Hi, we need a motion testbed for field-robotics labs: a hexapod (Stewart platform) that rocks a deck like a vehicle on rough ground, with a two-axis antenna pointer and its compass on top. They want to see the antenna hold its aim before anyone drives into the desert. Expect 5 a year. Each lab's own technicians will run and repair it, so think hand tools and parts they can reorder.

The deck carries 136 kg, tilts at least 15 degrees any way and rocks at 30 deg/s. The pointer turns endlessly in azimuth at 30 deg/s and does 60 deg/s in elevation. With the deck rocking it must still look from 20 degrees below the horizon to 40 above. The antenna is given: 340 x 273 x 20 mm, 0.8 kg, four M5 on a 248 mm square, SMA jack on the back. People will hang 2 kg of test gear on its middle. The compass (130 x 100 x 76 mm, 0.9 kg) hates motors, so keep its middle 600 mm from the azimuth axis. On a stop or a power cut the deck must stay up. Where a leg closes, leave a finger the 25 mm of ISO 13854.

Labs have clean air at 7 bar and mains. The platform's own electrics get 24 V and 120 W; the pointer's amplifiers and computer sit in a cabinet they already have (24 V, 2 A a motor, 5 A peak). The rig stands loose on a bare floor inside a 2.4 m circle, goes through a 900 mm door once anything that sticks out is unbolted, and stays under 120 kg. Aim for 25,000 euros a set. We have a general machine shop with welding, sheet metal, woodwork and printing, and outside firms for castings, mouldings, gears, plating and electronics.

**Design reasoning**

**What the rocking asks for**

- Deck load: 136 kg × 9.81 = 1,334 N. Frame, deck and pointer add about 37 kg (estimate).
- Leg speed: the upper joints lie 267 mm from the middle, so 30 deg/s moves them at 0.524 × 267 = 140 mm/s at most.
- Elevation: 20 below and 40 above the horizon, plus 15 degrees of tilt, makes -35 to +55 degrees from the deck. I take -40 to +60.
- Tipping: braking 173 kg at 2 m/s², with its centre 0.87 m up, gives 300 N m.

**Choices that set the layout**

| Question | Chosen | Rejected, and why |
|---|---|---|
| Leg drive | air cylinders | Electric screws: one leg at 730 N and 140 mm/s delivers 102 W, about 170 W at the terminals at 60 % efficiency. The budget is 120 W for everything. |
| Air control | on/off poppet valves, fine and coarse | Proportional spool valves cost more and leak when shut, so a stopped deck would sink faster. |
| Standing on the floor | three bolted outriggers | Ballast: with the deck tilted and shifted by 100 mm, the moving mass lies about 175 mm off the middle, and the weight holds only some 130 N m on a 203 mm base edge. The other 170 N m would take 85 kg, past the mass limit. A wide welded base misses the door. |
| Azimuth wiring | slip ring and RF rotary joint | A cable loop ends endless rotation. |

**Two triangles and six legs**

Base and top frame are the same triangle, 203 mm from middle to side and about 670 mm across, so they share a bend and a seat plate. The joints sit in pairs 50 mm apart at the corners, 266 mm out. The top is turned by 60 degrees.

A leg measures 480 mm closed and has 152.4 mm of stroke. At mid height, 15 degrees of tilt in any direction uses lengths of about 491 to 619 mm, inside the 480 to 632 mm available. The studs lean 13 degrees, which keeps the rod ends to an estimated 31 degrees of swing; they allow 33.

The outriggers are 63.5 mm tubes laid like a pinwheel. They move the nearest tipping line from 203 to about 795 mm and reach 1,057 mm from the middle. Two M12 bolts free each one. Sleeves welded through the tube let the bolts clamp solid steel.

**A leg that pushes, measures and does not turn**

The 63.5 mm bore gives 3,167 mm² × 0.7 MPa = 2,217 N. The rod side at 2.4 bar takes off 713 N and the seals about 90 N, which leaves 1,410 N. The heaviest leg carries an estimated 730 N with the deck tilted and shifted by 100 mm. At 250 mm/s the valves and restrictors cost another 220 N or so. That leaves about 1,190 N.

The caps are held by internal retaining rings, so a technician opens a leg with pliers and there are no tie rods in the way. A potentiometer beside the barrel reads the length, and a guide rod stops the piston rod from turning. The potentiometer's rod and the guide rod hang from one link, which is also the upper rod end's jam nut. Shims between link and rod end set its angle, so that it clears the top frame.

**Air that stays put on a stop**

Each leg's cap side has two fill and two vent valves. All rod sides share a gallery at 2.4 to 5.5 bar, each through its own lock valve. That makes 32 normally closed valves and one dump valve. On a stop all twelve chambers shut separately and only the supply is vented. A 3 mm restrictor in each cylinder elbow limits a leg's speed if a hose bursts.

With everything on, the valves draw 32 × 2 + 3 = 67 W. A latching stop button drops a relay that only the reset button can close again.

**The pointer's two axes**

| | Azimuth | Elevation |
|---|---|---|
| Need | 19.6 N × 0.186 m × sin 15° = 0.9 N m, plus acceleration | 19.6 N × 0.186 m = 3.65 N m, plus 0.3 imbalance |
| Motor × ratio × efficiency | 0.2 × 100 × 0.35 = 7 N m, rated 7 | 0.09 × 88 × 0.6 = 4.75 N m, rated 4.7 |
| Motor speed | 800 rpm, for 48 deg/s | 880 rpm, for 60 deg/s |
| Bearings | crossed-roller ring 80 × 120 × 16 | two 6805 on each side |

Both reducers are strain-wave sets. With the antenna 55 degrees up from the rocking deck, azimuth needs up to 30 × tan 55° = 43 deg/s to hold its aim. A 160:1 set would give 30; the 100:1 set gives 800 rpm / 100 = 8 rpm, or 48 deg/s. The azimuth set is oversized for torque, but its 19 mm shaft bore lets a hollow rotor and a 14.3 mm cable tube pass up the middle; the elevation set's 6 mm bore would not. Counterweights balance the bare antenna, so the elevation motor only holds the test gear. Optical switches trip 1 degree past the elevation range, and a buffered pin stops the axis at 2 degrees.

**Deck and compass**

The deck is 1,032 × 572 × 12 mm plywood: cheap, not magnetic, and easy to drill for the next payload. The pointer stands at one end and the compass near the other, its middle 667 mm from the azimuth axis.

**Materials and processes at five a year**

No piece has tooling of its own. Sheet parts need flat outlines and simple bends, turned parts need steps from one axis.

| Pieces | Material | Process |
|---|---|---|
| Frame walls, seats, plates, lid, hatch | S235 | laser, bend, weld |
| Outriggers | S235 tube | draw bent, welded |
| Manifolds, sensor brackets, links | 6061-T6 | milled, drilled |
| Barrels, caps, pistons | 6061-T6 | turned; bores honed and anodised |
| Piston rods | stainless 303, chromed | turned, ground |
| Foot, housing, retainer, head, bearing blocks, leg props | 6061-T6 | turned, then milled |
| Hubs | stainless 303 | turned |
| Arms | 6061-T6 | laser, then milled |
| Counterweights | stainless 304 | laser, milled |
| Deck | plywood | sawn, drilled |

Bought: rod ends, seals, valves, fittings, potentiometers, reducers, motors, bearings, slip ring, RF joint, compass box and supply.

**Hoses and leads**

Over the lid each cap hose has a 265 mm loop, each rod hose 400 mm and each sensor lead 230 mm, enough for the legs' travel. The pointer's leads end in two sockets in the mouth of its stand. A loop inside the foot lets it be drawn off and unplugged.

**Assembly and service**

Weld and paint the frames, fit the outriggers, then the air circuit and lid. Build each leg on the bench and bolt it to the base. Lower the top frame onto the legs. The pointer is built as azimuth unit, two elevation cartridges, arms and antenna. The deck with its compass goes on the top frame, then the pointer on its stand, and the hatch closes last. The hatch over valves and board comes out in two halves between the hoses, with the deck in place.

For work under the deck its load comes off, it is raised level to the top and stopped, and a slotted prop goes over each piston rod. The prop is 178 mm long, in a gap of 182 mm, and drops 6 mm over the front cap's boss, which keeps it from slipping off. After a reset the deck is let down onto all six. Then the controller vents all chambers, and air and power are cut, before anyone works there. The valves' manual overrides, which lie under the hatch, let out any air that is left. They only push, so nobody leans on the deck's ends.

**Check against the brief**

- 136 kg: to be tested. The heaviest leg carries an estimated 730 N against 1,410 N with the load over the frame; further out on the deck it carries more, and how far out the load may stand has to be worked out. At the gallery's highest 5.5 bar only 490 N is left, so heavy loads need a low gallery pressure: (2,217 - 90 - 220 - 730) N / 2,970 mm² = 0.396 MPa, so the controller must hold it at 3.9 bar or less for 730 N at full speed.
- Tilt 15 degrees: met as drawn, within the strokes; strokes and rod-end swing must be worked out again for the longer legs.
- Rocking at 30 deg/s: 140 mm/s against 250 mm/s rated; air flow to be tested. All six legs moving one way reach only about 60 mm/s.
- Holding aim from 20 degrees below to 40 above the horizon: range and speed met by calculation. The elevation range covers it, and near the top azimuth has 48 deg/s for the 43 it needs. Its torque isn't shown: what acceleration adds to the 0.9 N m, with the rotor's inertia times 100², has to be worked out against the 7 N m.
- Endless azimuth at 30 deg/s: met by calculation, with 48 deg/s. Elevation at 60 deg/s: not shown. The drive is laid out for just 60, so the motor's speed under load has to be checked on its maker's curve. 2 kg on the antenna: to be tested. At the antenna's middle it takes 3.95 N m against 4.7 N m. With the gear's centre 40 mm in front of the antenna's face, nearly all 4.7 N m is used, and the reducer's 60 % efficiency is a guess. Holding that load after a stop: missed. There is no brake, and the shorted motor only slows a loaded antenna's fall. The elevation motor needs a spring-applied brake that holds without power; room for it in the head has to be found, as only 13 mm are free behind the motor's encoder.
- Antenna fixing: met, M5 on 248 × 248 mm.
- Compass distance: met, 667 mm to its middle. It lies about 60 mm from the steel top frame, so it needs calibrating, and the effect of the moving steel joints is to be tested.
- Deck stays up: missed over time. On trapped air it should swing on by some 25 mm and return, which is to be tested. It then sinks as the seals leak, so for work it stands on the six leg props. They fit only at the top: under a deck that stopped lower and can't be raised, nobody reaches in before it has sunk onto its bumpers. Each leg needs a spring-applied rod lock that grips when the air is cut and opens only once the leg's air carries the deck again. The locks lengthen the legs, whose layout must be worked out again.
- Finger gap: met by calculation under the links, missed at the top frame. A closed leg leaves 29.5 mm under its link. A piston rod 4 mm shorter would leave 25.5 mm, and the end bumper's give under load could take that below the target; now 25.5 mm stay even with the 4 mm bumper pressed flat. The link passes the top frame's rim much closer, so hands stay away from the upper joints. The links must sit lower on the legs, so that a finger's 25 mm stays free there at full swing too; the longer legs' layout has to allow for it.
- 7 bar, 24 V, 120 W: met, 67 W for the valves and 4 W for the compass, with a small board load. Both pointer motors are rated 24 V, 2 A, as the labs' cabinet gives.
- 2.4 m circle: met, 2.11 m. Door: met, about 670 mm across the base with the outriggers off and the 572 mm wide deck going through lengthwise.
- Loose on the floor: tipping met by calculation, 173 kg × 9.81 × (0.795 - 0.175) m = 1,050 N m against 300; the twist that an outrigger puts on the 3 mm wall is to be tested.
- 120 kg: about 110 kg by the drawn volumes, with the supply and 1.6 kg of props, to be weighed. The rod locks, longer legs and brake come on top and must stay within the 10 kg left.
- Hand tools and reorderable parts: met for the legs, valves and leads; clocking the links with shims takes patience. Open for the azimuth motor, whose bearings and wave generator are pressed on: either a way to draw them with a hand puller is worked out, or the labs get the motor as a spare unit.
- 25,000 euros: not costed; bought parts and shop hours have to be priced before release. Air legs, on/off valves, shared frame parts and no tooling serve it.

The model below doesn't have the rod locks, the lower links or the elevation brake yet. I won't release it before they are in.

design.py (build123d, millimetres) builds the pieces and their assembly, and ends with product, the parts list, where each made piece names the folder of its shop programs. Its other words: bodies: what moves as one, the first standing still; joins: how the copies of a body hold; joints: a tree, each at 0 in the pose drawn; stops: copies that meet at the end of a range; loops: pins that close a linkage; couples: gears, screws, belts and cables; cables: drawn only; order: each copy with the way it comes from, and how far; show: about six seconds of the product at work; beside: lies by the product; carries: the load of its use; yearly: how many are made in a year; spec: the ratings, loads, sizes and flows of such a product; drives: what moves each axis; tools: tool points with their payload; unit: two parts of one bought reducer or screw. Part 1 of 4:

FILE: design.py
"""Pneumatic hexapod testbed: six air legs rock a deck that carries a two-axis antenna pointer and its compass."""
import math
from functools import cache

from build123d import *


# ---------------------------------------------------------------- threads and fits
G18, UNF_12, UNF_58 = 9.728, 12.7, 15.875  # G1/8 air port, 1/2-20 UNF, 5/8-18 UNF
pitch = {3: 0.5, 4: 0.7, 5: 0.8, 6: 1.0, 8: 1.25, 10: 1.5, 12: 1.75, 16: 1.5, G18: 0.907, UNF_12: 1.27, UNF_58: 1.411}
core = {3: 2.5, 4: 3.3, 5: 4.2, 6: 5.0, 8: 6.8, G18: 8.8, UNF_12: 11.5, UNF_58: 14.5}
clear = {3: 3.4, 4: 4.5, 5: 5.5, 6: 6.6, 8: 9.0, 12: 13.0}
csk_d = {3: 6.72, 4: 8.96, 5: 11.2, 6: 13.44}  # ISO 10642 heads
run_out = 2  # pitches of drilled hole below a blind thread
lead_in, seal_slope = 0.5, 20  # a chamfer, and the angle of one that a seal passes
slip, easy = 0.04, 0.2  # off a pilot, and off a loose pilot
press, ground_press = 0.06, 0.03  # on a turned shaft, and on a ground one
bearing_fit, pin_fit = 0.01, 0.02  # k5 on a bearing's shaft, and off a dowel's hole
weld_nuts = {6: (11, 5, 8), 10: (17, 8, 12.5)}  # DIN 929: flats, height, centring collar
collar_play = 0.2
nip = 0.2  # a clamped ring stands this much proud of its seat

# ---------------------------------------------------------------- the two frames
inradius, wall_t, corner_r = 203, 3.04, 20
base_h, top_h = 89, 84
base_corners, top_corners = (60, 180, 300), (0, 120, 240)
base_sides = (0, 120, 240)
base_seam, top_seam = 40, 0  # butt welds, measured along a side from its middle
floor_z, floor_t, plate_t, lid_t = 1, 6.35, 3.04, 2.28
floor_top = floor_z + floor_t
plate_gap = 0.1
ball_circle, ball_gap, ball_sink = 266, 50, 8  # radius of the ball pairs, gap in a pair, depth under the rim
stud_lean, stud_reach = 13, 26  # at mid stroke the legs stand square to their studs
seat_w, seat_t, seat_edge = 76.2, 7.94, 14
stud_d, stud_l = 10, 60
stud_hole = weld_nuts[stud_d][2] + collar_play
lid_reach = 232
hatch_d, hatch_gap, finger_at, finger_d = 320, 0.6, (0, 45), 25  # in two halves
hatch_holes = [(96, 50), (10, 130), (-117, 47)]
tube_d, tube_wall, tube_bend = 63.5, 2.3, 127
outrigger_bolts = (-8, -276)
wall_port, wall_port_d = (137, 48), 16.2
base_holes = [(s, tube_d / 2, clear[12]) for s in outrigger_bolts] + [(*wall_port, wall_port_d)]
top_holes = [(137, 35, 18), (53, 34, 10), (-137, 19, 18)]
top_slot = (-282, 36, 29, 13.5)  # middle, depth, length, width

# ---------------------------------------------------------------- outriggers
tube_start, first_run, second_run, last_run = 18, 950, 668, 535
first_bend, second_bend, tube_seam = 90, 60, 361
tube_bore = tube_d - 2 * tube_wall
sleeve_hole = 19.05
sleeve_d = sleeve_hole - easy

# ---------------------------------------------------------------- inside the base
manifold_l, manifold_w, manifold_h, manifold_at = 120, 62, 24, 140
gallery_z, row_y, feed_y, feed_d = 8, 14, 4.6, 3.2
stations = (15, 43)
manifold_screw_y, port_depth, station_depth = 25.5, 8.5, 10
rod_manifold_l, rod_manifold_x, rod_station_x = 128, -117, -48
lock_stations = (-20, 20, 48)  # a lock valve for the rod side of each leg
valve_d, valve_h, valve_stem = 26, 38, 8
dump_at, dump_size, dump_screw_y = 104, (44, 56, 58), 35
board_l, board_w, board_t, board_corner, board_at, board_lift = 130, 100, 1.6, 3, (20, 18), 10
board_holes = [(x * 60, y * 45) for x in (-1, 1) for y in (-1, 1)]
valve_sockets = [(57, 0, 90), (-27, 42, 0), (-27, -42, 0), (-57, 0, 90)]  # x, y, angle; one for each manifold, the rod manifold last
sensor_sockets = [(39, 43, 0), (24, 43, 0), (9, 43, 0), (-58, 26, 90), (-58, -26, 90), (9, -43, 0)]  # one for each leg
other_sockets = {"transducer": (-5, 43, 0), "dump": (-5, -43, 0), "stop": (38, -43, 0), "host": (57, -29, 90)}
post_at, post_d, post_thread = (185, 60), 12.7, 12
grommet_at, grommet_hole, grommet_bore = (169, 64), 25, 19

# ---------------------------------------------------------------- legs, measured from the lower ball
closed_length, stroke, air_bar = 480, 152.4, 7  # a closed leg leaves a finger's 25 under its link (ISO 13854), even with its bumper pressed flat
barrel_d, barrel_l, barrel_z, cyl_bore, barrel_edge = 76.2, 235, 86, 63.5, 0.8
cap_d, cap_t, cap_boss_d = 68, 18, 28
bore_mouth_d, cap_mouth_d = 66, 69.6  # lead-ins for the piston's lips of 64.2 and the caps' O-rings of 69.2
ring_set, ring_t, ring_groove_w, ring_groove_d = 5, 2.5, 2.65, 71  # DIN 472 68 x 2.5
cap_in = ring_set + ring_t
o_groove_d, o_groove_w, o_groove_at = 63.2, 4.15, 7  # O-ring 63 x 3
rear_boss_h, front_boss_h, port_r = 6, 36, 22
shank_engaged, shank_thread, shank_drill = 16, 18.2, 20.5
rod_d, rod_flats, rod_flats_l = 15.83, 13, 8
rod_lead_d, rod_lead_l = 14.7, 2  # lead-in for the rod seal's lip of 15.1
bush_d, bush_bore, bush_l, bush_top = 20, 15.92, 32, 20  # the bore closes by 0.04 when pressed in
rod_pass_d, rod_seal_d, rod_seal_z, rod_seal_w, wiper_h = 16.5, 22.2, 23, 5, 4.5
piston_d, piston_t, piston_hub_d, piston_hub_h = 63, 25.6, 53, 1
cup_groove_d, cup_w, band_groove_d, band_w, land = 54, 4.8, 60.3, 6, 2
nut_recess_d, nut_recess_h, rod_pilot, rod_pilot_d = 30, 8, 6, 15.875
pilot_groove_d, pilot_groove_w, pilot_groove_at = 18.2, 2, 2  # O-ring 15.5 x 1.5
spanner_hole_d, spanner_hole_depth = 5, 6
bumper_d, bumper_t = 61, 4
relief_d, relief_w = 11, 2.5
link_t, link_w, link_back, link_front, link_end, link_tongue = 20, 36, 17, 19, 66, 6.35
link_lift = 1  # the link stands clear of the rod's shoulder, which takes no load
link_corner = 14  # off the tongue beside the guide rod, where the top frame's rim comes down
link_shim_bore, link_shim_d, link_shim_t = 13, 19, 1  # DIN 988, packed to between 0.5 and 1.75 in steps of 0.05 to clock the link
jam_t, female_d, female_h, female_thread, female_flats = 8, 22, 80, 30, (19, 14)  # flats: across, long
link_drop = female_h + link_shim_t + link_t  # from the upper ball down to the link's underside
piston_drop = closed_length - (barrel_z + cap_in + cap_t + bumper_t - piston_hub_h)
rod_l = piston_drop - link_drop - link_lift - piston_t + rod_pilot
rod_thread_low, rod_thread_top = 21, 45
bracket_t, bracket_w, bracket_r, bracket_drop, bracket_block, bracket_end, bracket_screw = 11, 54, 38, 26, 40, 70, 21
elbow_slot = 16
prop_d, prop_l, prop_bore, prop_slot = 35, 178, 17, 16.5  # a stretched leg leaves 181.9 between its front cap and link
prop_cup_d, prop_cup = 28.5, 6
guide_at, guide_d, guide_l = (55, -5), 8, 264
guide_bush_d, guide_bush_l = 12, 30
sensor_at, sensor_d, sensor_l, sensor_top = (55, 12), 9.5, 185, 25  # its top stands this far over the barrel's end
sensor_rod_d, sensor_rod_l, sensor_rod_tip = 3, 204, 11
sensor_tail_d, sensor_tail_l = 4.5, 14  # the tapered sleeve on its lead
set_screw_zs, set_screw_l = (-17, 2), 10
link_clock = (60, 175, 60, 175, 100, 175)  # from the upper eye's axis, leg by leg and within 8, so that each link clears the top frame and its neighbour
ball_d, eye_d, eye_w = 28.6, 38, 14
ball_neck_d, ball_neck, ball_foot_d, ball_foot = 13, 14.5, 24, 3  # the spacers on each side of a ball
eye_twist = 65  # between the two eyes of a leg, so that both stand square to their studs with the deck level
rear_port_clock = 90  # from the stud toward the other leg of the pair, where the elbow stays 24 above the lid

# ---------------------------------------------------------------- pose
deck_centre, deck_yaw, deck_roll, deck_pitch = (25, 52, 582), -19.5, -5, -12
azimuth_now, elevation_now = 2.5, -4
elevation_range = (-40, 60)

# ---------------------------------------------------------------- deck, x along it from the frame's middle
deck_angle, deck_x0, deck_x1, deck_w, deck_t = 60, -608, 424, 572, 12
deck_screws = [(x, y * side) for x, y in ((-230, 30), (0, 150), (100, 220)) for side in (-1, 1)]
box_l, box_w, box_h, box_lid_h, box_wall, box_r = 295, 320, 118, 25, 3.5, 8
box_at = (-458, -122)
box_screws = [(x * 130, y * 128) for x in (-1, 1) for y in (-1, 1)]
box_posts = [(x * 137, y * 149.5) for x in (-1, 1) for y in (-1, 1)]
compass_size, compass_holes = (130, 100, 76), [(x * 72, y * 38) for x in (-1, 1) for y in (-1, 1)]
box_gland = (-110, 22)
compass_jack, compass_jack_l = (20, 16), 16
pointer_x, stand_angle = 198, -60
stand_l, stand_w, stand_h, stand_wall = 272, 139.7, 38.1, 4.76
spacer_w, spacer_h, spacer_x, spacer_y = 38.1, 25.4, 112, 45
stand_window = (8, 76, 40)  # middle, length, width; through both walls, for the leads and the spanner of the RF plug
plate_leg, plate_wall, plate_l, plate_in, plate_screw_x, plate_screw_y = 25.4, 3.175, 60, 10, 16.5, 22  # the angle that holds the pointer's sockets
socket_z, socket_y, socket_hole_d, coax_y, coax_d = 15, -10, 16.5, 14, 9.5

# ---------------------------------------------------------------- azimuth unit, z from the foot's underside
column_d, foot_d, foot_h, foot_rim = 158.75, 110, 74, 7
scallops, scallop_d, scallop_r, column_pcd = 16, 19.5, 75, 146
foot_spigot, foot_floor, foot_well_d, foot_ledge, foot_room_d = 3, 4, 76, 36, 116
foot_pcd, foot_cable_x, foot_cable_d, jack_hole_d = 92, 31, 10, 12
foot_thread, rf_flange_d, rf_flange_t, rf_screw_z = 14, 36, 4, 19
rf_float, rf_pin_r, rf_pin_d, rf_pin_l = 1.5, 14, 3, 8  # the RF joint hangs this far over the foot's floor, and a pin keeps it from turning
tab_pin_r, tab_pin_d, tab_pin_l = 27, 5, 50
housing_h, housing_bore = 146, 136
web_z, web_t, web_bore, spline_recess, gear_room_d = 144, 16, 68, 4, 114
roller_d, roller_bore, roller_w = 120, 80, 16  # crossed-roller ring
retainer_d, retainer_t, retainer_pcd, retainer_lip_d, retainer_lip = 146, 8, 134, 102, 2.5
seal_d, seal_w, neck_d = 106, 5, 92
housing_top = foot_h + housing_h
roller_z = housing_top - retainer_t - roller_w
spindle_z = roller_z - 6  # the flexspline's face
spindle_flange_d, spindle_pilot_d, spindle_pilot_h, head_pcd = 106, 50, 4, 66
home_r, home_angle, home_screw, home_wire = 49, 180, 9.5, (53, 205)
case_d, case_l, case_flange_d, case_flange_t, case_pcd, case_spigot = 77, 40, 101, 6, 91, 6
stator_d, stator_bore, stator_l, stator_top, winding_d = 63.5, 46, 18, 10, 56
motor_cap_t, motor_cap_spigot, motor_cap_pcd, motor_lead_x = 6, 4, 70.5, -26
b6804, b6805 = (20, 32, 7), (25, 37, 7)  # bore, outside, width
rotor_bearing_seat, bearing_lip_d, upper_bearing_z = b6804[1] - 0.02, 28, -5  # N7 for bearings of C3 clearance
shim_t = 0.3  # picked at assembly to leave 0.05 of end float
rotor_seat_d, rotor_collar_d, rotor_bore, rotor_tail = 23, 26, 15.5, 22
encoder_holes, connector_holes, lead_bush_d = [(25, -8), (25, 8)], [(-17, -22), (17, -22)], 6
cable_tube_d, cable_tube_bore, cable_tube_seat, cable_tube_grip, cable_tube_z = 14.287, 10, 14, 18, 16
window_z, window_l, window_w = 75, 18, 5
slip_ring_z, slip_ring_d, slip_ring_l = 22, 54, 34
# strain-wave component sets, from the flexspline's mounting face
size25 = dict(outer=85, face=24, width=10, pcd=75, screw=4, spigot=67, cup=62, boss=40, boss_t=3, bore=20,
              cup_pcd=30, cup_screw=6, cup_screws=8, hub=26, hub_from=23, hub_to=37, shaft=19, ratio=100,
              clamp=42, clamp_bore=17, clamp_t=5, clamp_r=1.5)
size14 = dict(outer=50, face=17.5, width=6, pcd=44, screw=3, spigot=38, cup=35.6, boss=23, boss_t=2.4, bore=11,
              cup_pcd=17, cup_screw=4, cup_screws=6, hub=14, hub_from=16, hub_to=28.5, shaft=6, ratio=88,
              clamp=24.5, clamp_bore=9, clamp_t=4, clamp_r=1.2)
lower_bearing_top = web_z - case_l + motor_cap_spigot
rotor_span = web_z + upper_bearing_z - lower_bearing_top
wave_seat = spindle_z - size25["hub_to"] - lower_bearing_top
rotor_top = spindle_z - size25["hub_from"] - lower_bearing_top
cable_tube_l = spindle_z - 2.5 + cable_tube_grip - cable_tube_z

# ---------------------------------------------------------------- head, from the crossing of the two axes; -y is forward
head_gap, head_under, head_top, head_half_w, head_half_d = 1, 66, 41.5, 88, 45
axis_z = housing_top + head_gap + head_under
neck_under = head_under + head_gap + retainer_t
ear_r, ear_low, ear_high, ear_fillet, head_slope = 101.6, -54, -41, 10, 20
pocket_l, pocket_w, pocket_floor, pocket_r, head_cable_d = 152, 76, -38, 10, 24
side_bore, side_screws = 60, [(x * 32, y * 31) for x in (-1, 1) for y in (-1, 1)]  # the bore passes the drive with its grease plug and leads
cover_t, cover_bevel, cover_screws = 3.04, 1.5, [(x * 82, y * 20) for x in (-1, 1) for y in (-1, 1)]
purge_z, purge_seat, purge_d, purge_thread = -18, 60, 12, 14
cover_thread = 8.5
switch_d, switch_l, switch_sink = 4, 15, 1  # the limit switches' barrels, sunk in the drive block's boss
switch_way_d, switch_exit_d, switch_exit_z, switch_exit_depth = 3.3, 3, -16.5, 4  # the way of their leads into the head
block_w, block_h, block_t, block_spigot = 88, 82, 9, 12
block_boss_d, block_boss, block_lip_d, bearing_out, sleeve_thread = 54, 17, 33, 14, 8
bearing_in = bearing_out - 2 * b6805[2]
hub_in, hub_pilot_h, hub_relief_d, hub_journal_z = -18, 1.4, 24.6, -7
hub_spacer = 3  # takes the hub's circlip out of the plane of the block's, so that their lugs pass
hub_bore, hub_screw_z = 9.6, 46  # an SMA plug, 9.2 over its corners, passes
hub_shoulder_d, hub_flange_d, hub_flange_z, hub_nose_d, hub_end, hub_pcd = 28, 48, 23, 28, 52, 38
hub_flats, hub_flats_l = 24, 9
drive_sleeve = size14["face"] - hub_in
motor_plate_d, motor_plate_t, motor_plate_rim, motor_wall, motor_pcd, motor_pilot = 54, 12.5, 2, 5, 26, 13
motor_d, motor_l, encoder_l, shaft_flat = 35, 71, 18, 2.5
wave_screw_z, grease_plug_d, grease_seat, grease_washer_t = 26, 3, 26.5, 0.5
flag_t, flag_r, notch_r, notch_angle = 4.76, 27, 18.5, 90
stop_r, stop_pin_d, stop_pin_l, stop_pin_out, buffer_d = 23, 4, 16, 5, 7
switch_past, buffer_past = 1, 2  # degrees beyond each end of the range; with the buffer crushed flat the antenna still clears the column
arm_x, arm_t, arm_bar, arm_hub_r, arm_spoke, arm_fillet = 124, 12.7, 10, 25, 24, 4
arm_front, arm_high, arm_low = 104, 235, 72
arm_seat = arm_x - arm_t / 2 - head_half_w
tail_angle, tail_r, tail_w, tongue_l, weight_pin = 225, 114, 26, 14, (6.3, 7)
rail_screws, rail_head_d = (97, 206), 7.5
weight_r, weight_t, weight_tip = 152.4, 19.05, 8
weight_pin_l, weight_pin_in = 32, 9  # the pins stand out of the outer face, to be drawn with pliers
rail_w, rail_t, rail_l = 19.05, 6.35, 270
antenna_w, antenna_h, antenna_t, antenna_r, antenna_z, antenna_holes = 340, 273, 20, 7, 142, 124
antenna_jack = (70, -60)

supply_at, supply_angle, supply_size = (405, -748), -48, (124, 100, 242)
pendant_at, pendant_angle, pendant_size, button_x = (1090, 520), -55, (140, 68, 56), 32

ON = (Align.CENTER, Align.CENTER, Align.MIN)


# ================================================================ features
def cos(angle):
    return math.cos(math.radians(angle))


def sin(angle):
    return math.sin(math.radians(angle))


def tan(angle):
    return math.tan(math.radians(angle))


def turned(point, angle):
    return (point[0] * cos(angle) - point[1] * sin(angle), point[0] * sin(angle) + point[1] * cos(angle))


def circle_of(pcd, count, start=0):
    return [turned((pcd / 2, 0), start + 360 * k / count) for k in range(count)]


def disc(d, z0, z1, mode=Mode.ADD):
    with Locations((0, 0, z0)):
        Cylinder(d / 2, z1 - z0, align=ON, mode=mode)


def bore(d, z0, z1):
    disc(d, z0, z1, Mode.SUBTRACT)


def block(length, width, z0, z1, x=0, y=0, mode=Mode.ADD):
    with Locations((x, y, z0)):
        Box(length, width, z1 - z0, align=ON, mode=mode)


def hexagon(flats, z0, z1, mode=Mode.ADD):
    extrude(Plane.XY.offset(z0) * Face(Wire.make_polygon([(*p, 0) for p in circle_of(flats / cos(30), 6)])), z1 - z0, dir=(0, 0, 1), mode=mode)


def groove(d_in, d_out, z0, z1):
    add(Solid.make_cylinder(d_out / 2, z1 - z0, Plane.XY.offset(z0)) - Solid.make_cylinder(d_in / 2, z1 - z0, Plane.XY.offset(z0)), mode=Mode.SUBTRACT)


def seal_lead(mouth_d, d, z, way):
    """Cuts a cone that narrows from mouth_d at z to d, up or down."""
    with Locations(face_at((0, 0, z), (0, 0, way))):
        Cone(mouth_d / 2, d / 2, lead_length(mouth_d, d), align=ON, mode=Mode.SUBTRACT)


def lead_length(mouth_d, d):
    return (mouth_d - d) / 2 / tan(seal_slope)


def rims(piece, *wanted):
    """The circular edges about Z, each given by its diameter and height."""
    return [e for e in piece.edges().filter_by(GeomType.CIRCLE) for d, z in wanted
            if abs(2 * e.radius - d) < 0.002 and (e.arc_center - Vector(0, 0, z)).length < 0.002]


def face_at(origin, normal):
    return Plane(origin, z_dir=normal)


def on(z, points, up=1):
    """Places on a face at height z that looks up or down."""
    return Locations(*[face_at((x, y, z), (0, 0, up)) for x, y in points])


def drilled(d, depth):
    Cylinder(d / 2, depth, align=(Align.CENTER, Align.CENTER, Align.MAX), mode=Mode.SUBTRACT)


def tapped(d, depth, drill_depth=None):
    drilled(d, depth)
    drilled(core[d], drill_depth or depth + run_out * pitch[d])


def countersunk(d, depth):
    drilled(clear[d], depth)
    Cone(d / 2, csk_d[d] / 2, (csk_d[d] - d) / 2, align=(Align.CENTER, Align.CENTER, Align.MAX), mode=Mode.SUBTRACT)


def triangle(radius, corner, angle=0):
    with BuildSketch() as outline:
        RegularPolygon(2 * radius, 3, rotation=angle)
        fillet(outline.vertices(), corner)
    return outline.sketch


# ================================================================ frames
def wall_side(s, seam):
    return 60 if s < seam else -60


def frame_wall(height, seam, holes, slot=None):
    """One corner of a frame with half of each side: a strip with one bend of 120 degrees."""
    with BuildPart() as wall:
        with BuildSketch():
            add(triangle(inradius, corner_r + wall_t))
            add(triangle(inradius - wall_t, corner_r), mode=Mode.SUBTRACT)
            Polygon(turned((150, seam), -60), turned((260, seam), -60), (520, 0), turned((260, seam), 60), turned((150, seam), 60), align=None, mode=Mode.INTERSECT)
        extrude(amount=height)
        for s, z, d in holes:
            with Locations(Rot(0, 0, wall_side(s, seam)) * face_at((inradius, s, z), (1, 0, 0)).location):
                drilled(d, wall_t)
        if slot:
            with BuildSketch(Rot(0, 0, wall_side(slot[0], seam)) * Plane.YZ.offset(inradius).location):
                with Locations(slot[:2]):
                    SlotOverall(*slot[2:])
            extrude(amount=-wall_t, mode=Mode.SUBTRACT)
    return wall.part


def make_base_wall():
    return frame_wall(base_h, base_seam, base_holes)


def make_top_wall():
    return frame_wall(top_h, top_seam, top_holes, top_slot)


def seat_place(height):
    """A seat plate in the corner on +x of a frame that stands rim up: z is the way of its studs."""
    at_ball = Plane((ball_circle, 0, height - ball_sink), x_dir=(0, 1, 0), z_dir=(cos(stud_lean), 0, sin(stud_lean))).location
    return at_ball * Pos(0, -seat_hole_y, -stud_reach - seat_t / 2)


seat_hole_y = seat_w / 2 - seat_edge
seat_half = (inradius - wall_t - (seat_place(base_h) * Pos(0, 0, seat_t / 2)).position.X / 2) / cos(30)
seat_taper = tan(30) * sin(stud_lean) * seat_w / 2  # the ends touch the walls along their front edges, and leave a vee for the weld


stud_points = [(side * ball_gap / 2, seat_hole_y) for side in (-1, 1)]


def make_base_seat():
    with BuildPart() as seat:
        with BuildSketch():
            Polygon(*[(x * (seat_half + y * seat_taper), y * seat_w / 2) for x, y in ((-1, -1), (1, -1), (1, 1), (-1, 1))], align=None)
        extrude(amount=seat_t / 2, both=True)
        with on(seat_t / 2, stud_points):
            drilled(stud_hole, seat_t)
    return seat.part


def make_top_seat():
    return make_base_seat()


manifold_places = [Rot(0, 0, a) * Pos(manifold_at, 0, floor_top) * Rot(0, 0, -90) for a in base_sides]
rod_manifold_place = Pos(rod_manifold_x, 0, floor_top)
dump_place = Rot(0, 0, 300) * Pos(dump_at, 0, floor_top)
manifold_holes = [(0, -manifold_screw_y), (0, manifold_screw_y)]
dump_holes = [(0, -dump_screw_y), (0, dump_screw_y)]
lid_posts, hatch_posts = [turned(post_at, a) for a in base_sides], [(x, side * y) for side in (1, -1) for x, y in hatch_holes]
post_points = lid_posts + hatch_posts


def seen_from_above(place, points):
    return [tuple((place * Pos(*p)).position)[:2] for p in points]


floor_m5 = [p for place in (*manifold_places, rod_manifold_place) for p in seen_from_above(place, manifold_holes)] + seen_from_above(dump_place, dump_holes)
floor_m3 = seen_from_above(Pos(*board_at), board_holes)


def make_base_floor():
    with BuildPart() as floor:
        extrude(triangle(inradius - wall_t - plate_gap, corner_r, base_corners[0]), floor_t)
        for d, points in ((5, floor_m5), (3, floor_m3)):
            with on(floor_t, points):
                drilled(d, floor_t)
        with on(0, post_points, -1):
            countersunk(5, floor_t)
    return floor.part


grommet_points = [turned((grommet_at[0], side * grommet_at[1]), a) for a in base_corners for side in (1, -1)]


def make_base_lid():
    with BuildPart() as lid:
        with BuildSketch() as outline:
            RegularPolygon(2 * inradius, 3, rotation=base_corners[0])
            RegularPolygon(2 * lid_reach, 3, mode=Mode.INTERSECT)  # the corners stay open for the ball joints
            fillet(outline.vertices(), 4)
        extrude(amount=lid_t)
        for d, points in ((clear[5], lid_posts), (grommet_hole, grommet_points), (hatch_d + 2 * hatch_gap, [(0, 0)])):
            with on(lid_t, points):
                drilled(d, lid_t)
    return lid.part


def make_base_hatch():
    """One half; the other is the same piece turned over. Each is lifted, shifted to the middle and drawn out between the hoses"""
    with BuildPart() as hatch:
        with BuildSketch() as outline:
            Circle(hatch_d / 2)
            split(bisect_by=Plane.ZX.offset(hatch_gap / 2))
            fillet([v for v in outline.vertices() if v.Y < hatch_gap], 3)
        extrude(amount=lid_t)
        for d, points in ((clear[5], hatch_holes), (finger_d, [finger_at])):
            with on(lid_t, points):
                drilled(d, lid_t)
    return hatch.part


post_h = base_h - floor_top


def make_lid_post():
    with BuildPart() as post:
        disc(post_d, 0, post_h)
        chamfer(rims(post, (post_d, 0), (post_d, post_h)), lead_in)
        with Locations(face_at((0, 0, 0), (0, 0, -1)), face_at((0, 0, post_h), (0, 0, 1))):
            tapped(5, post_thread)
    return post.part


box_screw_points = [(box_at[0] + x, box_at[1] + y) for x, y in box_screws]
stand_on_deck = Pos(pointer_x, 0) * Rot(0, 0, stand_angle)
stand_holes = [(x * spacer_x, y * spacer_y) for x in (-1, 1) for y in (-1, 1)]
stand_screw_points = seen_from_above(stand_on_deck, stand_holes)
deck_nut_points = deck_screws + [p for p in stand_screw_points if p[0] < inradius]
stand_nut_points = [p for p in stand_screw_points if p[0] > inradius]  # beyond the frame
top_plate_m6 = [turned(p, deck_angle) for p in deck_nut_points]
top_plate_relief = turned(box_screw_points[-1], deck_angle)  # room for the nut of one box screw


def make_top_plate():
    with BuildPart() as plate:
        extrude(triangle(inradius - wall_t - plate_gap, corner_r), plate_t)
        for d, points in ((weld_nuts[6][2] + collar_play, top_plate_m6), (20, [top_plate_relief])):
            with on(plate_t, points):
                drilled(d, plate_t)
    return plate.part


def bent_tube(before, angle, after):
    """Along +x to the corner at before, then to the right."""
    with BuildPart() as tube:
        with BuildLine() as path:
            FilletPolyline((0, 0), (before, 0), (before + after * cos(angle), -after * sin(angle)), radius=tube_bend)
        with BuildSketch(Plane.YZ):
            Circle(tube_d / 2)
            Circle(tube_bore / 2, mode=Mode.SUBTRACT)
        sweep(path=path.line)
    return tube.part


outrigger_corner = tube_start + first_run


def make_outrigger():
    with BuildPart() as tube:
        add(bent_tube(outrigger_corner, first_bend, tube_seam))
        with Locations(*[face_at((tube_start - s, tube_d / 2, 0), (0, 1, 0)) for s in outrigger_bolts]):
            drilled(sleeve_hole, tube_d)
    return tube.part


def make_bolt_sleeve():
    """Welded through the tube, so that the bolt clamps solid steel."""
    with BuildPart() as sleeve:
        disc(sleeve_d, 0, tube_d)
        chamfer(sleeve.edges().filter_by(GeomType.CIRCLE), lead_in)
        bore(clear[12], 0, tube_d)
    return sleeve.part


def make_outrigger_end():
    return bent_tube(second_run - tube_seam, second_bend, last_run)


# ================================================================ air circuit
valve_points = [(side * x, y) for side in (-1, 1) for x in stations for y in (row_y, -row_y)]
rod_valve_points = [(rod_station_x, row_y), (rod_station_x, -row_y)]
lock_points = [(x, side * row_y) for x in lock_stations for side in (1, -1)]
transducer_point = (0, 0)
work_depth = manifold_l / 2 - stations[0] + 5
rod_side_depth, rod_work_depth, lock_depth = rod_manifold_l / 2 + rod_station_x + 6, rod_manifold_l / 2 + 1, manifold_w / 2 - row_y + 2


def feeds(points):
    return [(x, math.copysign(feed_y, y)) for x, y in points]


def end_port(length, side, y):
    return Plane((side * length / 2, y, gallery_z), x_dir=(0, 0, -1), z_dir=(side, 0, 0))


def lock_port(x, y):
    side = math.copysign(1, y)
    return Plane((x, side * manifold_w / 2, gallery_z), x_dir=(0, 0, 1), z_dir=(0, side, 0))


def manifold_body(length, points):
    """Each valve screws in over the supply (+y), the exhaust (-y) or a port of its own, and its ring groove feeds the middle gallery."""
    with BuildPart() as body:
        Box(length, manifold_w, manifold_h, align=ON)
        with on(manifold_h, points):
            tapped(8, station_depth, manifold_h - gallery_z)
        with on(manifold_h, feeds(points)):
            drilled(feed_d, manifold_h - gallery_z + 2)
        with on(manifold_h, manifold_holes):
            drilled(clear[5], manifold_h)
    return body.part


def make_valve_manifold():
    with BuildPart() as manifold:
        add(manifold_body(manifold_l, valve_points))
        with Locations(*[end_port(manifold_l, side, y) for side in (-1, 1) for y in (row_y, -row_y)]):
            tapped(G18, port_depth, manifold_l / 2 + 1)
        with Locations(*[end_port(manifold_l, side, 0) for side in (-1, 1)]):
            tapped(G18, port_depth, work_depth)
    return manifold.part


def make_rod_manifold():
    """A fill and a vent valve hold the middle gallery at its pressure; each leg's rod side reaches it through its own lock valve."""
    with BuildPart() as manifold:
        add(manifold_body(rod_manifold_l, rod_valve_points + lock_points))
        with Locations(*[end_port(rod_manifold_l, -1, y) for y in (row_y, -row_y)]):
            tapped(G18, port_depth, rod_side_depth)
        with Locations(*[end_port(rod_manifold_l, side, 0) for side in (-1, 1)]):
            tapped(G18, port_depth, rod_work_depth)
        with Locations(*[lock_port(*p) for p in lock_points]):
            tapped(G18, port_depth, lock_depth)
        with on(manifold_h, [transducer_point]):
            tapped(G18, port_depth, manifold_h - gallery_z)
    return manifold.part


def make_valve_board():
    with BuildPart() as board:
        with BuildSketch():
            RectangleRounded(board_l, board_w, board_corner)
        extrude(amount=board_t)
        with on(board_t, board_holes):
            drilled(3.2, board_t)
    return board.part


# ================================================================ leg
cap_seat = cap_in + cap_t + 0.05
cap_fit = cap_d - 2 * slip


def make_barrel(bore_d=cyl_bore):
    with BuildPart() as barrel:
        disc(barrel_d, 0, barrel_l)
        bore(bore_d, 0, barrel_l)
        chamfer(rims(barrel, (barrel_d, 0), (barrel_d, barrel_l)), barrel_edge)
        for end, way in ((0, 1), (barrel_l, -1)):
            groove_end = end + way * (ring_set + ring_groove_w)
            bore(cap_d, *sorted((end, end + way * cap_seat)))
            bore(ring_groove_d, *sorted((end + way * ring_set, groove_end)))
            seal_lead(cap_mouth_d, cap_d, end, way)
            seal_lead(cap_mouth_d, cap_d, groove_end, way)  # the ring bears on the other flank
            seal_lead(bore_mouth_d, bore_d, end + way * cap_seat, way)
    return barrel.part


spanner_holes = [(0, -port_r), (0, port_r)]  # a face spanner holds the cap while the jam nut is tightened


def make_rear_cap():
    with BuildPart() as cap:
        disc(cap_fit, 0, cap_t)
        disc(cap_boss_d, -rear_boss_h, 0)
        chamfer(rims(cap, (cap_fit, 0), (cap_fit, cap_t), (cap_boss_d, -rear_boss_h)), 0.3)
        groove(o_groove_d, cap_d, o_groove_at, o_groove_at + o_groove_w)
        with on(-rear_boss_h, [(0, 0)], -1):
            tapped(UNF_58, shank_thread, shank_drill)
        with on(0, [(port_r, 0)], -1):
            tapped(G18, port_depth, cap_t)
        with on(0, spanner_holes, -1):
            drilled(spanner_hole_d, spanner_hole_depth)
    return cap.part


bracket_screws, bracket_thread = [(-bracket_screw, 0), (bracket_screw, 0)], 9


def make_front_cap():
    with BuildPart() as cap:
        disc(cap_fit, -cap_t, 0)
        disc(cap_boss_d - slip, 0, front_boss_h)
        bore(rod_pass_d, -cap_t, front_boss_h)
        bore(bush_d, -cap_t, bush_top)
        bore(rod_seal_d, front_boss_h - wiper_h, front_boss_h)
        chamfer(rims(cap, (cap_fit, 0), (cap_fit, -cap_t), (rod_seal_d, front_boss_h)), 0.3)
        chamfer(rims(cap, (cap_boss_d - slip, front_boss_h), (bush_d, -cap_t)), 0.8)
        bore(rod_seal_d, rod_seal_z, rod_seal_z + rod_seal_w)
        groove(o_groove_d, cap_d, -o_groove_at - o_groove_w, -o_groove_at)
        with on(0, [(0, port_r)]):
            tapped(G18, port_depth, cap_t)
        with on(0, bracket_screws):
            tapped(4, bracket_thread)
    return cap.part


def make_rod_bush():
    with BuildPart() as bush:
        disc(bush_d + press, 0, bush_l)
        bore(bush_bore, 0, bush_l)
        chamfer(bush.edges().filter_by(GeomType.CIRCLE), lead_in)
    return bush.part


cup_starts = (piston_hub_h + land, piston_t - piston_hub_h - land - cup_w)
band_start = (piston_t - band_w) / 2
pilot_groove_z = piston_t - pilot_groove_at - pilot_groove_w


def make_piston():
    with BuildPart() as piston:
        disc(piston_hub_d, 0, piston_t)
        disc(piston_d, piston_hub_h, piston_t - piston_hub_h)
        bore(nut_recess_d, 0, nut_recess_h)
        bore(UNF_12, 0, piston_t)
        bore(rod_pilot_d, piston_t - rod_pilot, piston_t)
        chamfer(rims(piston, (piston_d, piston_hub_h), (piston_d, piston_t - piston_hub_h), (rod_pilot_d, piston_t), (nut_recess_d, 0)), lead_in)
        bore(pilot_groove_d, pilot_groove_z, pilot_groove_z + pilot_groove_w)
        for z in cup_starts:
            groove(cup_groove_d, cyl_bore, z, z + cup_w)
        groove(band_groove_d, cyl_bore, band_start, band_start + band_w)
    return piston.part


rod_flats_z = rod_l - rod_lead_l - 1 - rod_flats_l


def make_piston_rod():
    with BuildPart() as rod:
        disc(UNF_12, -rod_thread_low, rod_l + rod_thread_top)
        disc(rod_d, 0, rod_l - rod_lead_l)
        with Locations((0, 0, rod_l - rod_lead_l)):
            Cone(rod_d / 2, rod_lead_d / 2, rod_lead_l, align=ON)
        chamfer(rims(rod, (UNF_12, -rod_thread_low), (UNF_12, rod_l + rod_thread_top)), 1)
        chamfer(rims(rod, (rod_d, 0)), lead_in)
        groove(relief_d, rod_d, -relief_w, 0)
        groove(relief_d, rod_d, rod_l, rod_l + relief_w)
        for side in (-1, 1):
            block(rod_d, 4, rod_flats_z, rod_flats_z + rod_flats_l, y=side * (rod_flats / 2 + 2), mode=Mode.SUBTRACT)
    return rod.part


set_screw_points = [(sensor_at[0], bracket_w / 2, z) for z in set_screw_zs]


def make_sensor_bracket():
    with BuildPart() as bracket:
        with BuildSketch():
            Circle(bracket_r)
            Rectangle(bracket_end, bracket_w, align=(Align.MIN, Align.CENTER))
            Rectangle(2 * bracket_end, bracket_w, mode=Mode.INTERSECT)
        extrude(amount=bracket_t)
        block(bracket_end - bracket_block, bracket_w, -bracket_drop, 0, x=(bracket_end + bracket_block) / 2)
        fillet(bracket.edges().filter_by(Axis.Z).group_by(Axis.X)[-1], 2)
        bore(cap_boss_d, 0, bracket_t)
        block(elbow_slot, bracket_w / 2, 0, bracket_t, y=bracket_w / 4, mode=Mode.SUBTRACT)
        with on(bracket_t, bracket_screws):
            drilled(clear[4], bracket_t)
        for d, place in ((guide_bush_d, guide_at), (sensor_d, sensor_at)):
            with on(bracket_t, [place]):
                drilled(d, bracket_t + bracket_drop)
        with Locations(*[face_at(p, (0, 1, 0)) for p in set_screw_points]):
            drilled(4, bracket_w / 2 - sensor_at[1])
    return bracket.part


def make_rod_link():
    """Tapped for the rod, it is the rod end's jam nut: 40 N m between them press the shim into its face with 105 MPa."""
    with BuildPart() as link:
        block(link_back + link_end, link_w, 0, link_t, x=(link_end - link_back) / 2)
        chamfer(link.edges().filter_by(Axis.Z).group_by(Axis.X)[-1].sort_by(Axis.Y)[0], link_corner)
        fillet(link.edges().filter_by(Axis.Z), 4)
        block(link_end - link_front, link_w, link_tongue, link_t, x=(link_end + link_front) / 2, mode=Mode.SUBTRACT)
        bore(UNF_12, 0, link_t)
        for d, place in ((clear[4], guide_at), (clear[sensor_rod_d], sensor_at)):
            with on(link_tongue, [place]):
                drilled(d, link_tongue)
    return link.part


def make_leg_prop():
    """Slips over a stretched piston rod and drops over the front cap's boss, so that the link comes down on it."""
    with BuildPart() as prop:
        disc(prop_d, 0, prop_l)
        chamfer(rims(prop, (prop_d, 0), (prop_d, prop_l)), lead_in)
        bore(prop_bore, 0, prop_l)
        bore(prop_cup_d, 0, prop_cup)
        block(prop_slot, prop_d, 0, prop_l, y=prop_d / 2, mode=Mode.SUBTRACT)
    return prop.part


# ================================================================ deck
foot_holes = circle_of(foot_pcd, 4, 45)
stand_access_d = 12
plate_x = stand_l / 2 - plate_in
plate_screws = [(plate_screw_x, side * plate_screw_y) for side in (-1, 1)]
plate_screw_points = [(plate_x - x, y) for x, y in plate_screws]
plate_holes = [(socket_y, socket_hole_d), (coax_y, coax_d + easy)]


def make_deck():
    with BuildPart() as deck:
        block(deck_x1 - deck_x0, deck_w, 0, deck_t, x=(deck_x0 + deck_x1) / 2)
        for d, points in ((clear[6], deck_screws + stand_screw_points), (clear[4], box_screw_points)):
            with on(deck_t, points):
                drilled(d, deck_t)
    return deck.part


def make_stand():
    """Each screw bears on one wall, and goes in through a larger hole in the other."""
    with BuildPart() as stand:
        Box(stand_l, stand_w, stand_h, align=ON)
        block(stand_l, stand_w - 2 * stand_wall, stand_wall, stand_h - stand_wall, mode=Mode.SUBTRACT)
        with BuildSketch():
            with Locations((stand_window[0], 0)):
                SlotOverall(*stand_window[1:])
        extrude(amount=stand_h, mode=Mode.SUBTRACT)
        for z, way, bearing, passing in ((stand_h, 1, foot_holes, stand_holes), (0, -1, stand_holes, foot_holes)):
            with on(z, bearing, way):
                drilled(clear[6], stand_wall)
            with on(z, passing, way):
                drilled(stand_access_d, stand_wall)
        with on(0, plate_screw_points, -1):
            countersunk(4, stand_wall)
    return stand.part


def make_socket_plate():
    """Holds the pointer's two sockets in the stand's mouth, where a hand reaches their plugs"""
    with BuildPart() as plate:
        block(plate_leg, plate_l, 0, plate_wall, x=plate_leg / 2)
        block(plate_wall, plate_l, 0, plate_leg, x=plate_wall / 2)
        for y, d in plate_holes:
            with Locations(face_at((0, y, socket_z), (-1, 0, 0))):
                drilled(d, plate_wall)
        with on(0, plate_screws, -1):
            drilled(4, plate_wall)
    return plate.part


def make_stand_spacer():
    with BuildPart() as spacer:
        Box(spacer_w, stand_w, spacer_h, align=ON)
        with on(spacer_h, [(0, -spacer_y), (0, spacer_y)]):
            drilled(clear[6], spacer_h)
    return spacer.part


# ================================================================ azimuth unit
column_holes = circle_of(column_pcd, scallops, 180 / scallops)
scallop_points = circle_of(2 * scallop_r, scallops, 180 / scallops)
rf_pin_at = (0, rf_pin_r)


def foot_blank():
    with BuildPart() as foot:
        Cone(foot_d / 2, column_d / 2, foot_h - foot_rim, align=ON)
        disc(column_d, foot_h - foot_rim, foot_h)
        disc(housing_bore - easy, foot_h, foot_h + foot_spigot)
        chamfer(rims(foot, (housing_bore - easy, foot_h + foot_spigot), (column_d, foot_h)), lead_in)
        bore(foot_room_d, foot_ledge, foot_h + foot_spigot)
        bore(foot_well_d, foot_floor, foot_ledge)
        bore(jack_hole_d, 0, foot_floor)
    return foot.part


def make_foot():
    with BuildPart() as foot:
        add(foot_blank())
        with on(0, scallop_points, -1):
            drilled(scallop_d, foot_h - foot_rim)
        with on(foot_h, column_holes):
            drilled(clear[5], foot_rim)
        with on(0, foot_holes, -1):
            tapped(6, foot_thread)
        for d, points in ((rf_pin_d - pin_fit, [rf_pin_at]), (foot_cable_d, [(foot_cable_x, 0)])):
            with on(0, points, -1):
                drilled(d, foot_floor)
    return foot.part


spline_holes = circle_of(size25["pcd"], 6)
case_holes = circle_of(case_pcd, 6, 30)
retainer_holes = circle_of(retainer_pcd, 8, 22.5)
home_holes = [turned((home_r, side * home_screw), home_angle) for side in (-1, 1)]
home_wire_at = turned((home_wire[0], 0), home_wire[1])
web_top = web_z + web_t
column_thread, case_thread, retainer_thread, home_wire_d = 11, 9.5, 10, lead_bush_d
retainer_head_d, retainer_head_h = 8, 4.4
retainer_floor = housing_top - retainer_t - nip


def housing_blank():
    with BuildPart() as housing:
        disc(column_d, foot_h, housing_top)
        bore(housing_bore, foot_h, web_z)
        bore(web_bore, web_z, web_top)
        bore(size25["outer"], web_top - spline_recess, web_top)
        bore(gear_room_d, web_top, roller_z)
        bore(roller_d, roller_z, roller_z + roller_w)
        bore(retainer_d, retainer_floor, housing_top)
        chamfer(rims(housing, (column_d, foot_h), (column_d, housing_top), (housing_bore, foot_h), (web_bore, web_z),
                     (size25["outer"], web_top), (roller_d, retainer_floor), (retainer_d, housing_top)), lead_in)
    return housing.part


def make_azimuth_housing():
    with BuildPart() as housing:
        add(housing_blank())
        with on(foot_h, column_holes, -1):
            tapped(5, column_thread)
        with on(web_z, case_holes, -1):
            tapped(4, case_thread)
        for d, points in ((4, spline_holes), (3, home_holes), (home_wire_d, [home_wire_at])):
            with on(web_z, points, -1):
                drilled(d, web_t)
        with on(retainer_floor, retainer_holes):
            tapped(4, retainer_thread)
    return housing.part


def make_bearing_retainer():
    with BuildPart() as retainer:
        disc(retainer_d - 2 * slip, 0, retainer_t)
        bore(retainer_lip_d, 0, retainer_t)
        bore(seal_d, retainer_lip, retainer_t)
        chamfer(rims(retainer, (retainer_d - 2 * slip, 0), (retainer_d - 2 * slip, retainer_t), (seal_d, retainer_t)), lead_in)
        with on(retainer_t, retainer_holes):
            drilled(clear[4], retainer_t)
            drilled(retainer_head_d, retainer_head_h)
    return retainer.part


head_holes = circle_of(head_pcd, 6)
cup25_holes = circle_of(size25["cup_pcd"], size25["cup_screws"], 22.5)
spindle_seat, spindle_nose = roller_z - spindle_z, -2.5
spindle_top = spindle_seat + roller_w - nip
spindle_bore, spindle_step, cup_thread, head_thread = 11, 1, 14, 10


def make_spindle():
    with BuildPart() as spindle:
        disc(size25["bore"] - slip, spindle_nose, 0)
        disc(size25["boss"] + 4, 0, spindle_step)
        disc(spindle_flange_d, spindle_step, spindle_seat - spindle_step)
        disc(neck_d, spindle_seat - spindle_step, spindle_seat)
        disc(roller_bore, spindle_seat, spindle_top)
        disc(spindle_pilot_d - slip, spindle_top, spindle_top + spindle_pilot_h)
        bore(spindle_bore, spindle_nose, spindle_top + spindle_pilot_h)
        bore(cable_tube_seat, spindle_nose, spindle_nose + cable_tube_grip)
        chamfer(rims(spindle, (size25["bore"] - slip, spindle_nose), (cable_tube_seat, spindle_nose), (roller_bore, spindle_top),
                     (spindle_pilot_d - slip, spindle_top + spindle_pilot_h), (spindle_bore, spindle_top + spindle_pilot_h)), lead_in)
        with on(0, cup25_holes, -1):
            tapped(6, cup_thread)
        with on(spindle_top, head_holes):
            tapped(5, head_thread)
        with on(spindle_step, [(0, home_r)], -1):
            drilled(3 - pin_fit, spindle_seat - 2 * spindle_step)
    return spindle.part


cable_tube_step = cable_tube_l - cable_tube_grip - 1


def make_cable_tube():
    with BuildPart() as tube:
        disc(cable_tube_d, 0, cable_tube_step)
        disc(cable_tube_seat - slip, 0, cable_tube_l)
        bore(cable_tube_bore, 0, cable_tube_l)
        chamfer(rims(tube, (cable_tube_seat - slip, cable_tube_l), (cable_tube_d, 0)), 0.4)
        with BuildSketch(Plane.YZ):
            with Locations((0, window_z - cable_tube_z)):
                SlotOverall(window_l, window_w, rotation=90)  # the slip ring's leads come in here
        extrude(amount=cable_tube_d, mode=Mode.SUBTRACT)
    return tube.part


motor_cap_holes, motor_cap_thread, motor_lead_d = circle_of(motor_cap_pcd, 4, 45), 7.5, lead_bush_d


def make_motor_case():
    with BuildPart() as case:
        disc(case_d, -case_l, 0)
        disc(case_flange_d, -case_flange_t, 0)
        disc(web_bore - slip, 0, case_spigot)
        bore(stator_d, -case_l, -stator_top)
        bore(winding_d, -stator_top, upper_bearing_z)
        bore(rotor_bearing_seat, upper_bearing_z, upper_bearing_z + b6804[2] + shim_t)
        bore(bearing_lip_d, upper_bearing_z, case_spigot)
        chamfer(rims(case, (case_d, -case_l), (stator_d, -case_l), (rotor_bearing_seat, upper_bearing_z), (web_bore - slip, case_spigot)), lead_in)
        with on(0, case_holes):
            drilled(clear[4], case_flange_t)
        with on(-case_l, motor_cap_holes, -1):
            tapped(3, motor_cap_thread)
    return case.part


def make_motor_cap():
    with BuildPart() as cap:
        disc(case_d, -motor_cap_t, 0)
        disc(stator_d - slip, 0, motor_cap_spigot)
        bore(bearing_lip_d, -motor_cap_t, motor_cap_spigot)
        bore(rotor_bearing_seat, motor_cap_spigot - b6804[2], motor_cap_spigot)
        chamfer(rims(cap, (case_d, -motor_cap_t), (stator_d - slip, motor_cap_spigot), (rotor_bearing_seat, motor_cap_spigot)), lead_in)
        for d, points in ((clear[3], motor_cap_holes), (3, encoder_holes + connector_holes), (motor_lead_d, [(motor_lead_x, 0)]), (tab_pin_d - pin_fit, [(0, tab_pin_r)])):
            with on(-motor_cap_t, points, -1):
                drilled(d, motor_cap_t + motor_cap_spigot)
    return cap.part


rotor_collar_z = web_z - stator_top - lower_bearing_top
wave_seat_d, rotor_journal_d = size25["shaft"] + ground_press, b6804[0] + bearing_fit


def make_rotor_shaft():
    with BuildPart() as shaft:
        disc(rotor_journal_d, -rotor_tail, wave_seat)
        disc(rotor_seat_d - slip, 0, rotor_span)
        disc(rotor_collar_d, rotor_collar_z, rotor_collar_z + 3)
        disc(wave_seat_d, wave_seat, rotor_top)
        chamfer(rims(shaft, (rotor_journal_d, -rotor_tail), (wave_seat_d, rotor_top), (rotor_seat_d - slip, 0)), 0.4)
        bore(rotor_bore, -rotor_tail, rotor_top)
    return shaft.part


# ================================================================ head and elevation axis
head_recess_top = spindle_pilot_h + 1 - neck_under


def head_blank():
    with BuildPart() as head:
        disc(neck_d, -neck_under, -head_under)
        disc(column_d, -head_under, ear_low)
        with Locations((0, 0, ear_low)):
            Cone(column_d / 2, ear_r, ear_high - ear_low, align=ON)
        disc(2 * ear_r, ear_high, head_top)
        bore(spindle_pilot_d, -neck_under, head_recess_top)
        bore(head_cable_d, -neck_under, pocket_floor + 1)
        chamfer(rims(head, (neck_d, -neck_under), (spindle_pilot_d, -neck_under), (column_d, -head_under)), lead_in)
    return head.part


def head_outline():
    with BuildSketch() as outline:
        Circle(column_d / 2)
        Rectangle(2 * head_half_w, 2 * head_half_d)
        fillet([v for v in outline.vertices() if abs(abs(v.Y) - head_half_d) < 0.01 and abs(v.X) < head_half_w - 1], ear_fillet)
    return outline.sketch

def make_head():
    with BuildPart() as head:
        add(head_blank())
        extrude(Plane.XY.offset(head_top) * head_outline(), -head_top - neck_under, mode=Mode.INTERSECT)
        for side in (-1, 1):
            split(bisect_by=face_at((0, side * head_half_d, head_top), (0, side * cos(head_slope), sin(head_slope))), keep=Keep.BOTTOM)
        with BuildSketch(Plane.XY.offset(pocket_floor)):
            RectangleRounded(pocket_l, pocket_w, pocket_r)
        extrude(amount=head_top - pocket_floor, mode=Mode.SUBTRACT)
        for side in (-1, 1):
            with Locations(face_at((side * head_half_w, 0, 0), (side, 0, 0))):
                drilled(side_bore, head_half_w - pocket_l / 2 + 5)
                Cone(side_bore / 2, side_bore / 2 + lead_in, lead_in, align=(Align.CENTER, Align.CENTER, Align.MAX), mode=Mode.SUBTRACT)
            with Locations(*[face_at((side * head_half_w, y, z), (side, 0, 0)) for y, z in side_screws]):
                drilled(5, head_half_w - pocket_l / 2 + pocket_r)
        with on(head_top, cover_screws):
            tapped(3, cover_thread)
        with on(pocket_floor, head_holes):
            drilled(clear[5], pocket_floor + neck_under)
        with Locations(face_at((0, -column_d / 2, purge_z), (0, -1, 0))):
            drilled(purge_d, column_d / 2 - purge_seat)
            tapped(6, column_d / 2 - purge_seat + purge_thread, column_d / 2 - pocket_w / 2)
    return head.part


def make_head_cover():
    with BuildPart() as cover:
        with BuildSketch():
            Circle(ear_r)
            Rectangle(2 * ear_r + 2, 2 * head_half_d, mode=Mode.INTERSECT)
        extrude(amount=cover_t)
        chamfer(rims(cover, (2 * ear_r, cover_t)), cover_bevel)
        with on(cover_t, cover_screws):
            countersunk(3, cover_t)
    return cover.part


spline14_holes = circle_of(size14["pcd"], 6)
cup14_holes = circle_of(size14["cup_pcd"], size14["cup_screws"], 30)
DRIVE, IDLER = -1, 1
mid_elevation, half_elevation = sum(elevation_range) / 2, (elevation_range[1] - elevation_range[0]) / 2
notch_half = half_elevation + buffer_past + math.degrees(math.asin(buffer_d / 2 / stop_r))
stop_at = {side: turned((stop_r, 0), notch_angle - side * mid_elevation) for side in (DRIVE, IDLER)}
stop_pin_depth = stop_pin_l - stop_pin_out
switch_angles = [notch_angle + mid_elevation + way * (notch_half + half_elevation + switch_past) for way in (1, -1)]
switch_points = [turned((stop_r, 0), angle) for angle in switch_angles]
switch_exits = [((*turned((motor_plate_d / 2, 0), angle), switch_exit_z), (cos(angle), sin(angle), 0)) for angle in switch_angles]  # mouth, way out
switch_depth, switch_way_depth = switch_sink + switch_l, block_boss - switch_exit_z + switch_exit_d / 2 + 1
block_bar_d, block_groove_d, block_groove_w = 120.65, 39.5, 1.6  # DIN 472 37 x 1.5
block_head_d, block_head_h = 10, 5


def block_blank(sleeve):
    """The turned shape of a bearing block: z = 0 lies on the head, and the sleeve reaches in."""
    spigot_d = side_bore - (slip if sleeve > block_spigot else easy)  # the idler is drawn into line by the arms before its screws are tightened
    with BuildPart() as part:
        disc(block_bar_d, 0, block_t)
        disc(block_boss_d, block_t, block_boss)
        disc(spigot_d, -block_spigot, 0)
        if sleeve > block_spigot:
            disc(motor_plate_d, -sleeve, -block_spigot)
            bore(size14["spigot"], -sleeve, -block_spigot)
        bore(b6805[1], -sleeve, bearing_out)
        bore(block_lip_d, bearing_out, block_boss)
        chamfer(rims(part, (spigot_d, -block_spigot), (block_boss_d, block_boss), (b6805[1], -block_spigot), (size14["spigot"], -sleeve)), 0.3)
        bore(block_groove_d, bearing_in - block_groove_w, bearing_in)
    return part.part


def bearing_block(sleeve, side):
    with BuildPart() as part:
        add(block_blank(sleeve))
        with BuildSketch(Plane.XY.offset(-sleeve)):
            RectangleRounded(block_w, block_h, 2)
        extrude(amount=sleeve + block_boss, mode=Mode.INTERSECT)
        with on(block_t, side_screws):
            drilled(clear[5], block_t)
            drilled(block_head_d, block_head_h)
        with on(block_boss, [stop_at[side]]):
            drilled(stop_pin_d - pin_fit, stop_pin_depth)
            drilled(stop_pin_d - 0.2, stop_pin_depth + 1)
    return part.part


def make_drive_block():
    with BuildPart() as part:
        add(bearing_block(drive_sleeve, DRIVE))
        with on(block_boss, switch_points):
            drilled(switch_d, switch_depth)
            drilled(switch_way_d, switch_way_depth)
        with Locations(*[face_at(*way_out) for way_out in switch_exits]):
            drilled(switch_exit_d, switch_exit_depth)
        with on(-drive_sleeve, spline14_holes, -1):
            tapped(3, sleeve_thread)
    return part.part


def make_idler_block():
    return bearing_block(block_spigot, IDLER)


hub_holes, flag_holes = circle_of(hub_pcd, 6), circle_of(hub_pcd, 6, notch_angle)[2:5]
hub_groove_d, hub_groove_w = 23.9, 1.3  # DIN 471 25 x 1.2
hub_ring_z = bearing_in - hub_spacer
hub_cup_thread = 9
hub_screw_at = (0, (hub_nose_d - slip) / 2, hub_screw_z)
hub_journal_d = b6805[0] + bearing_fit
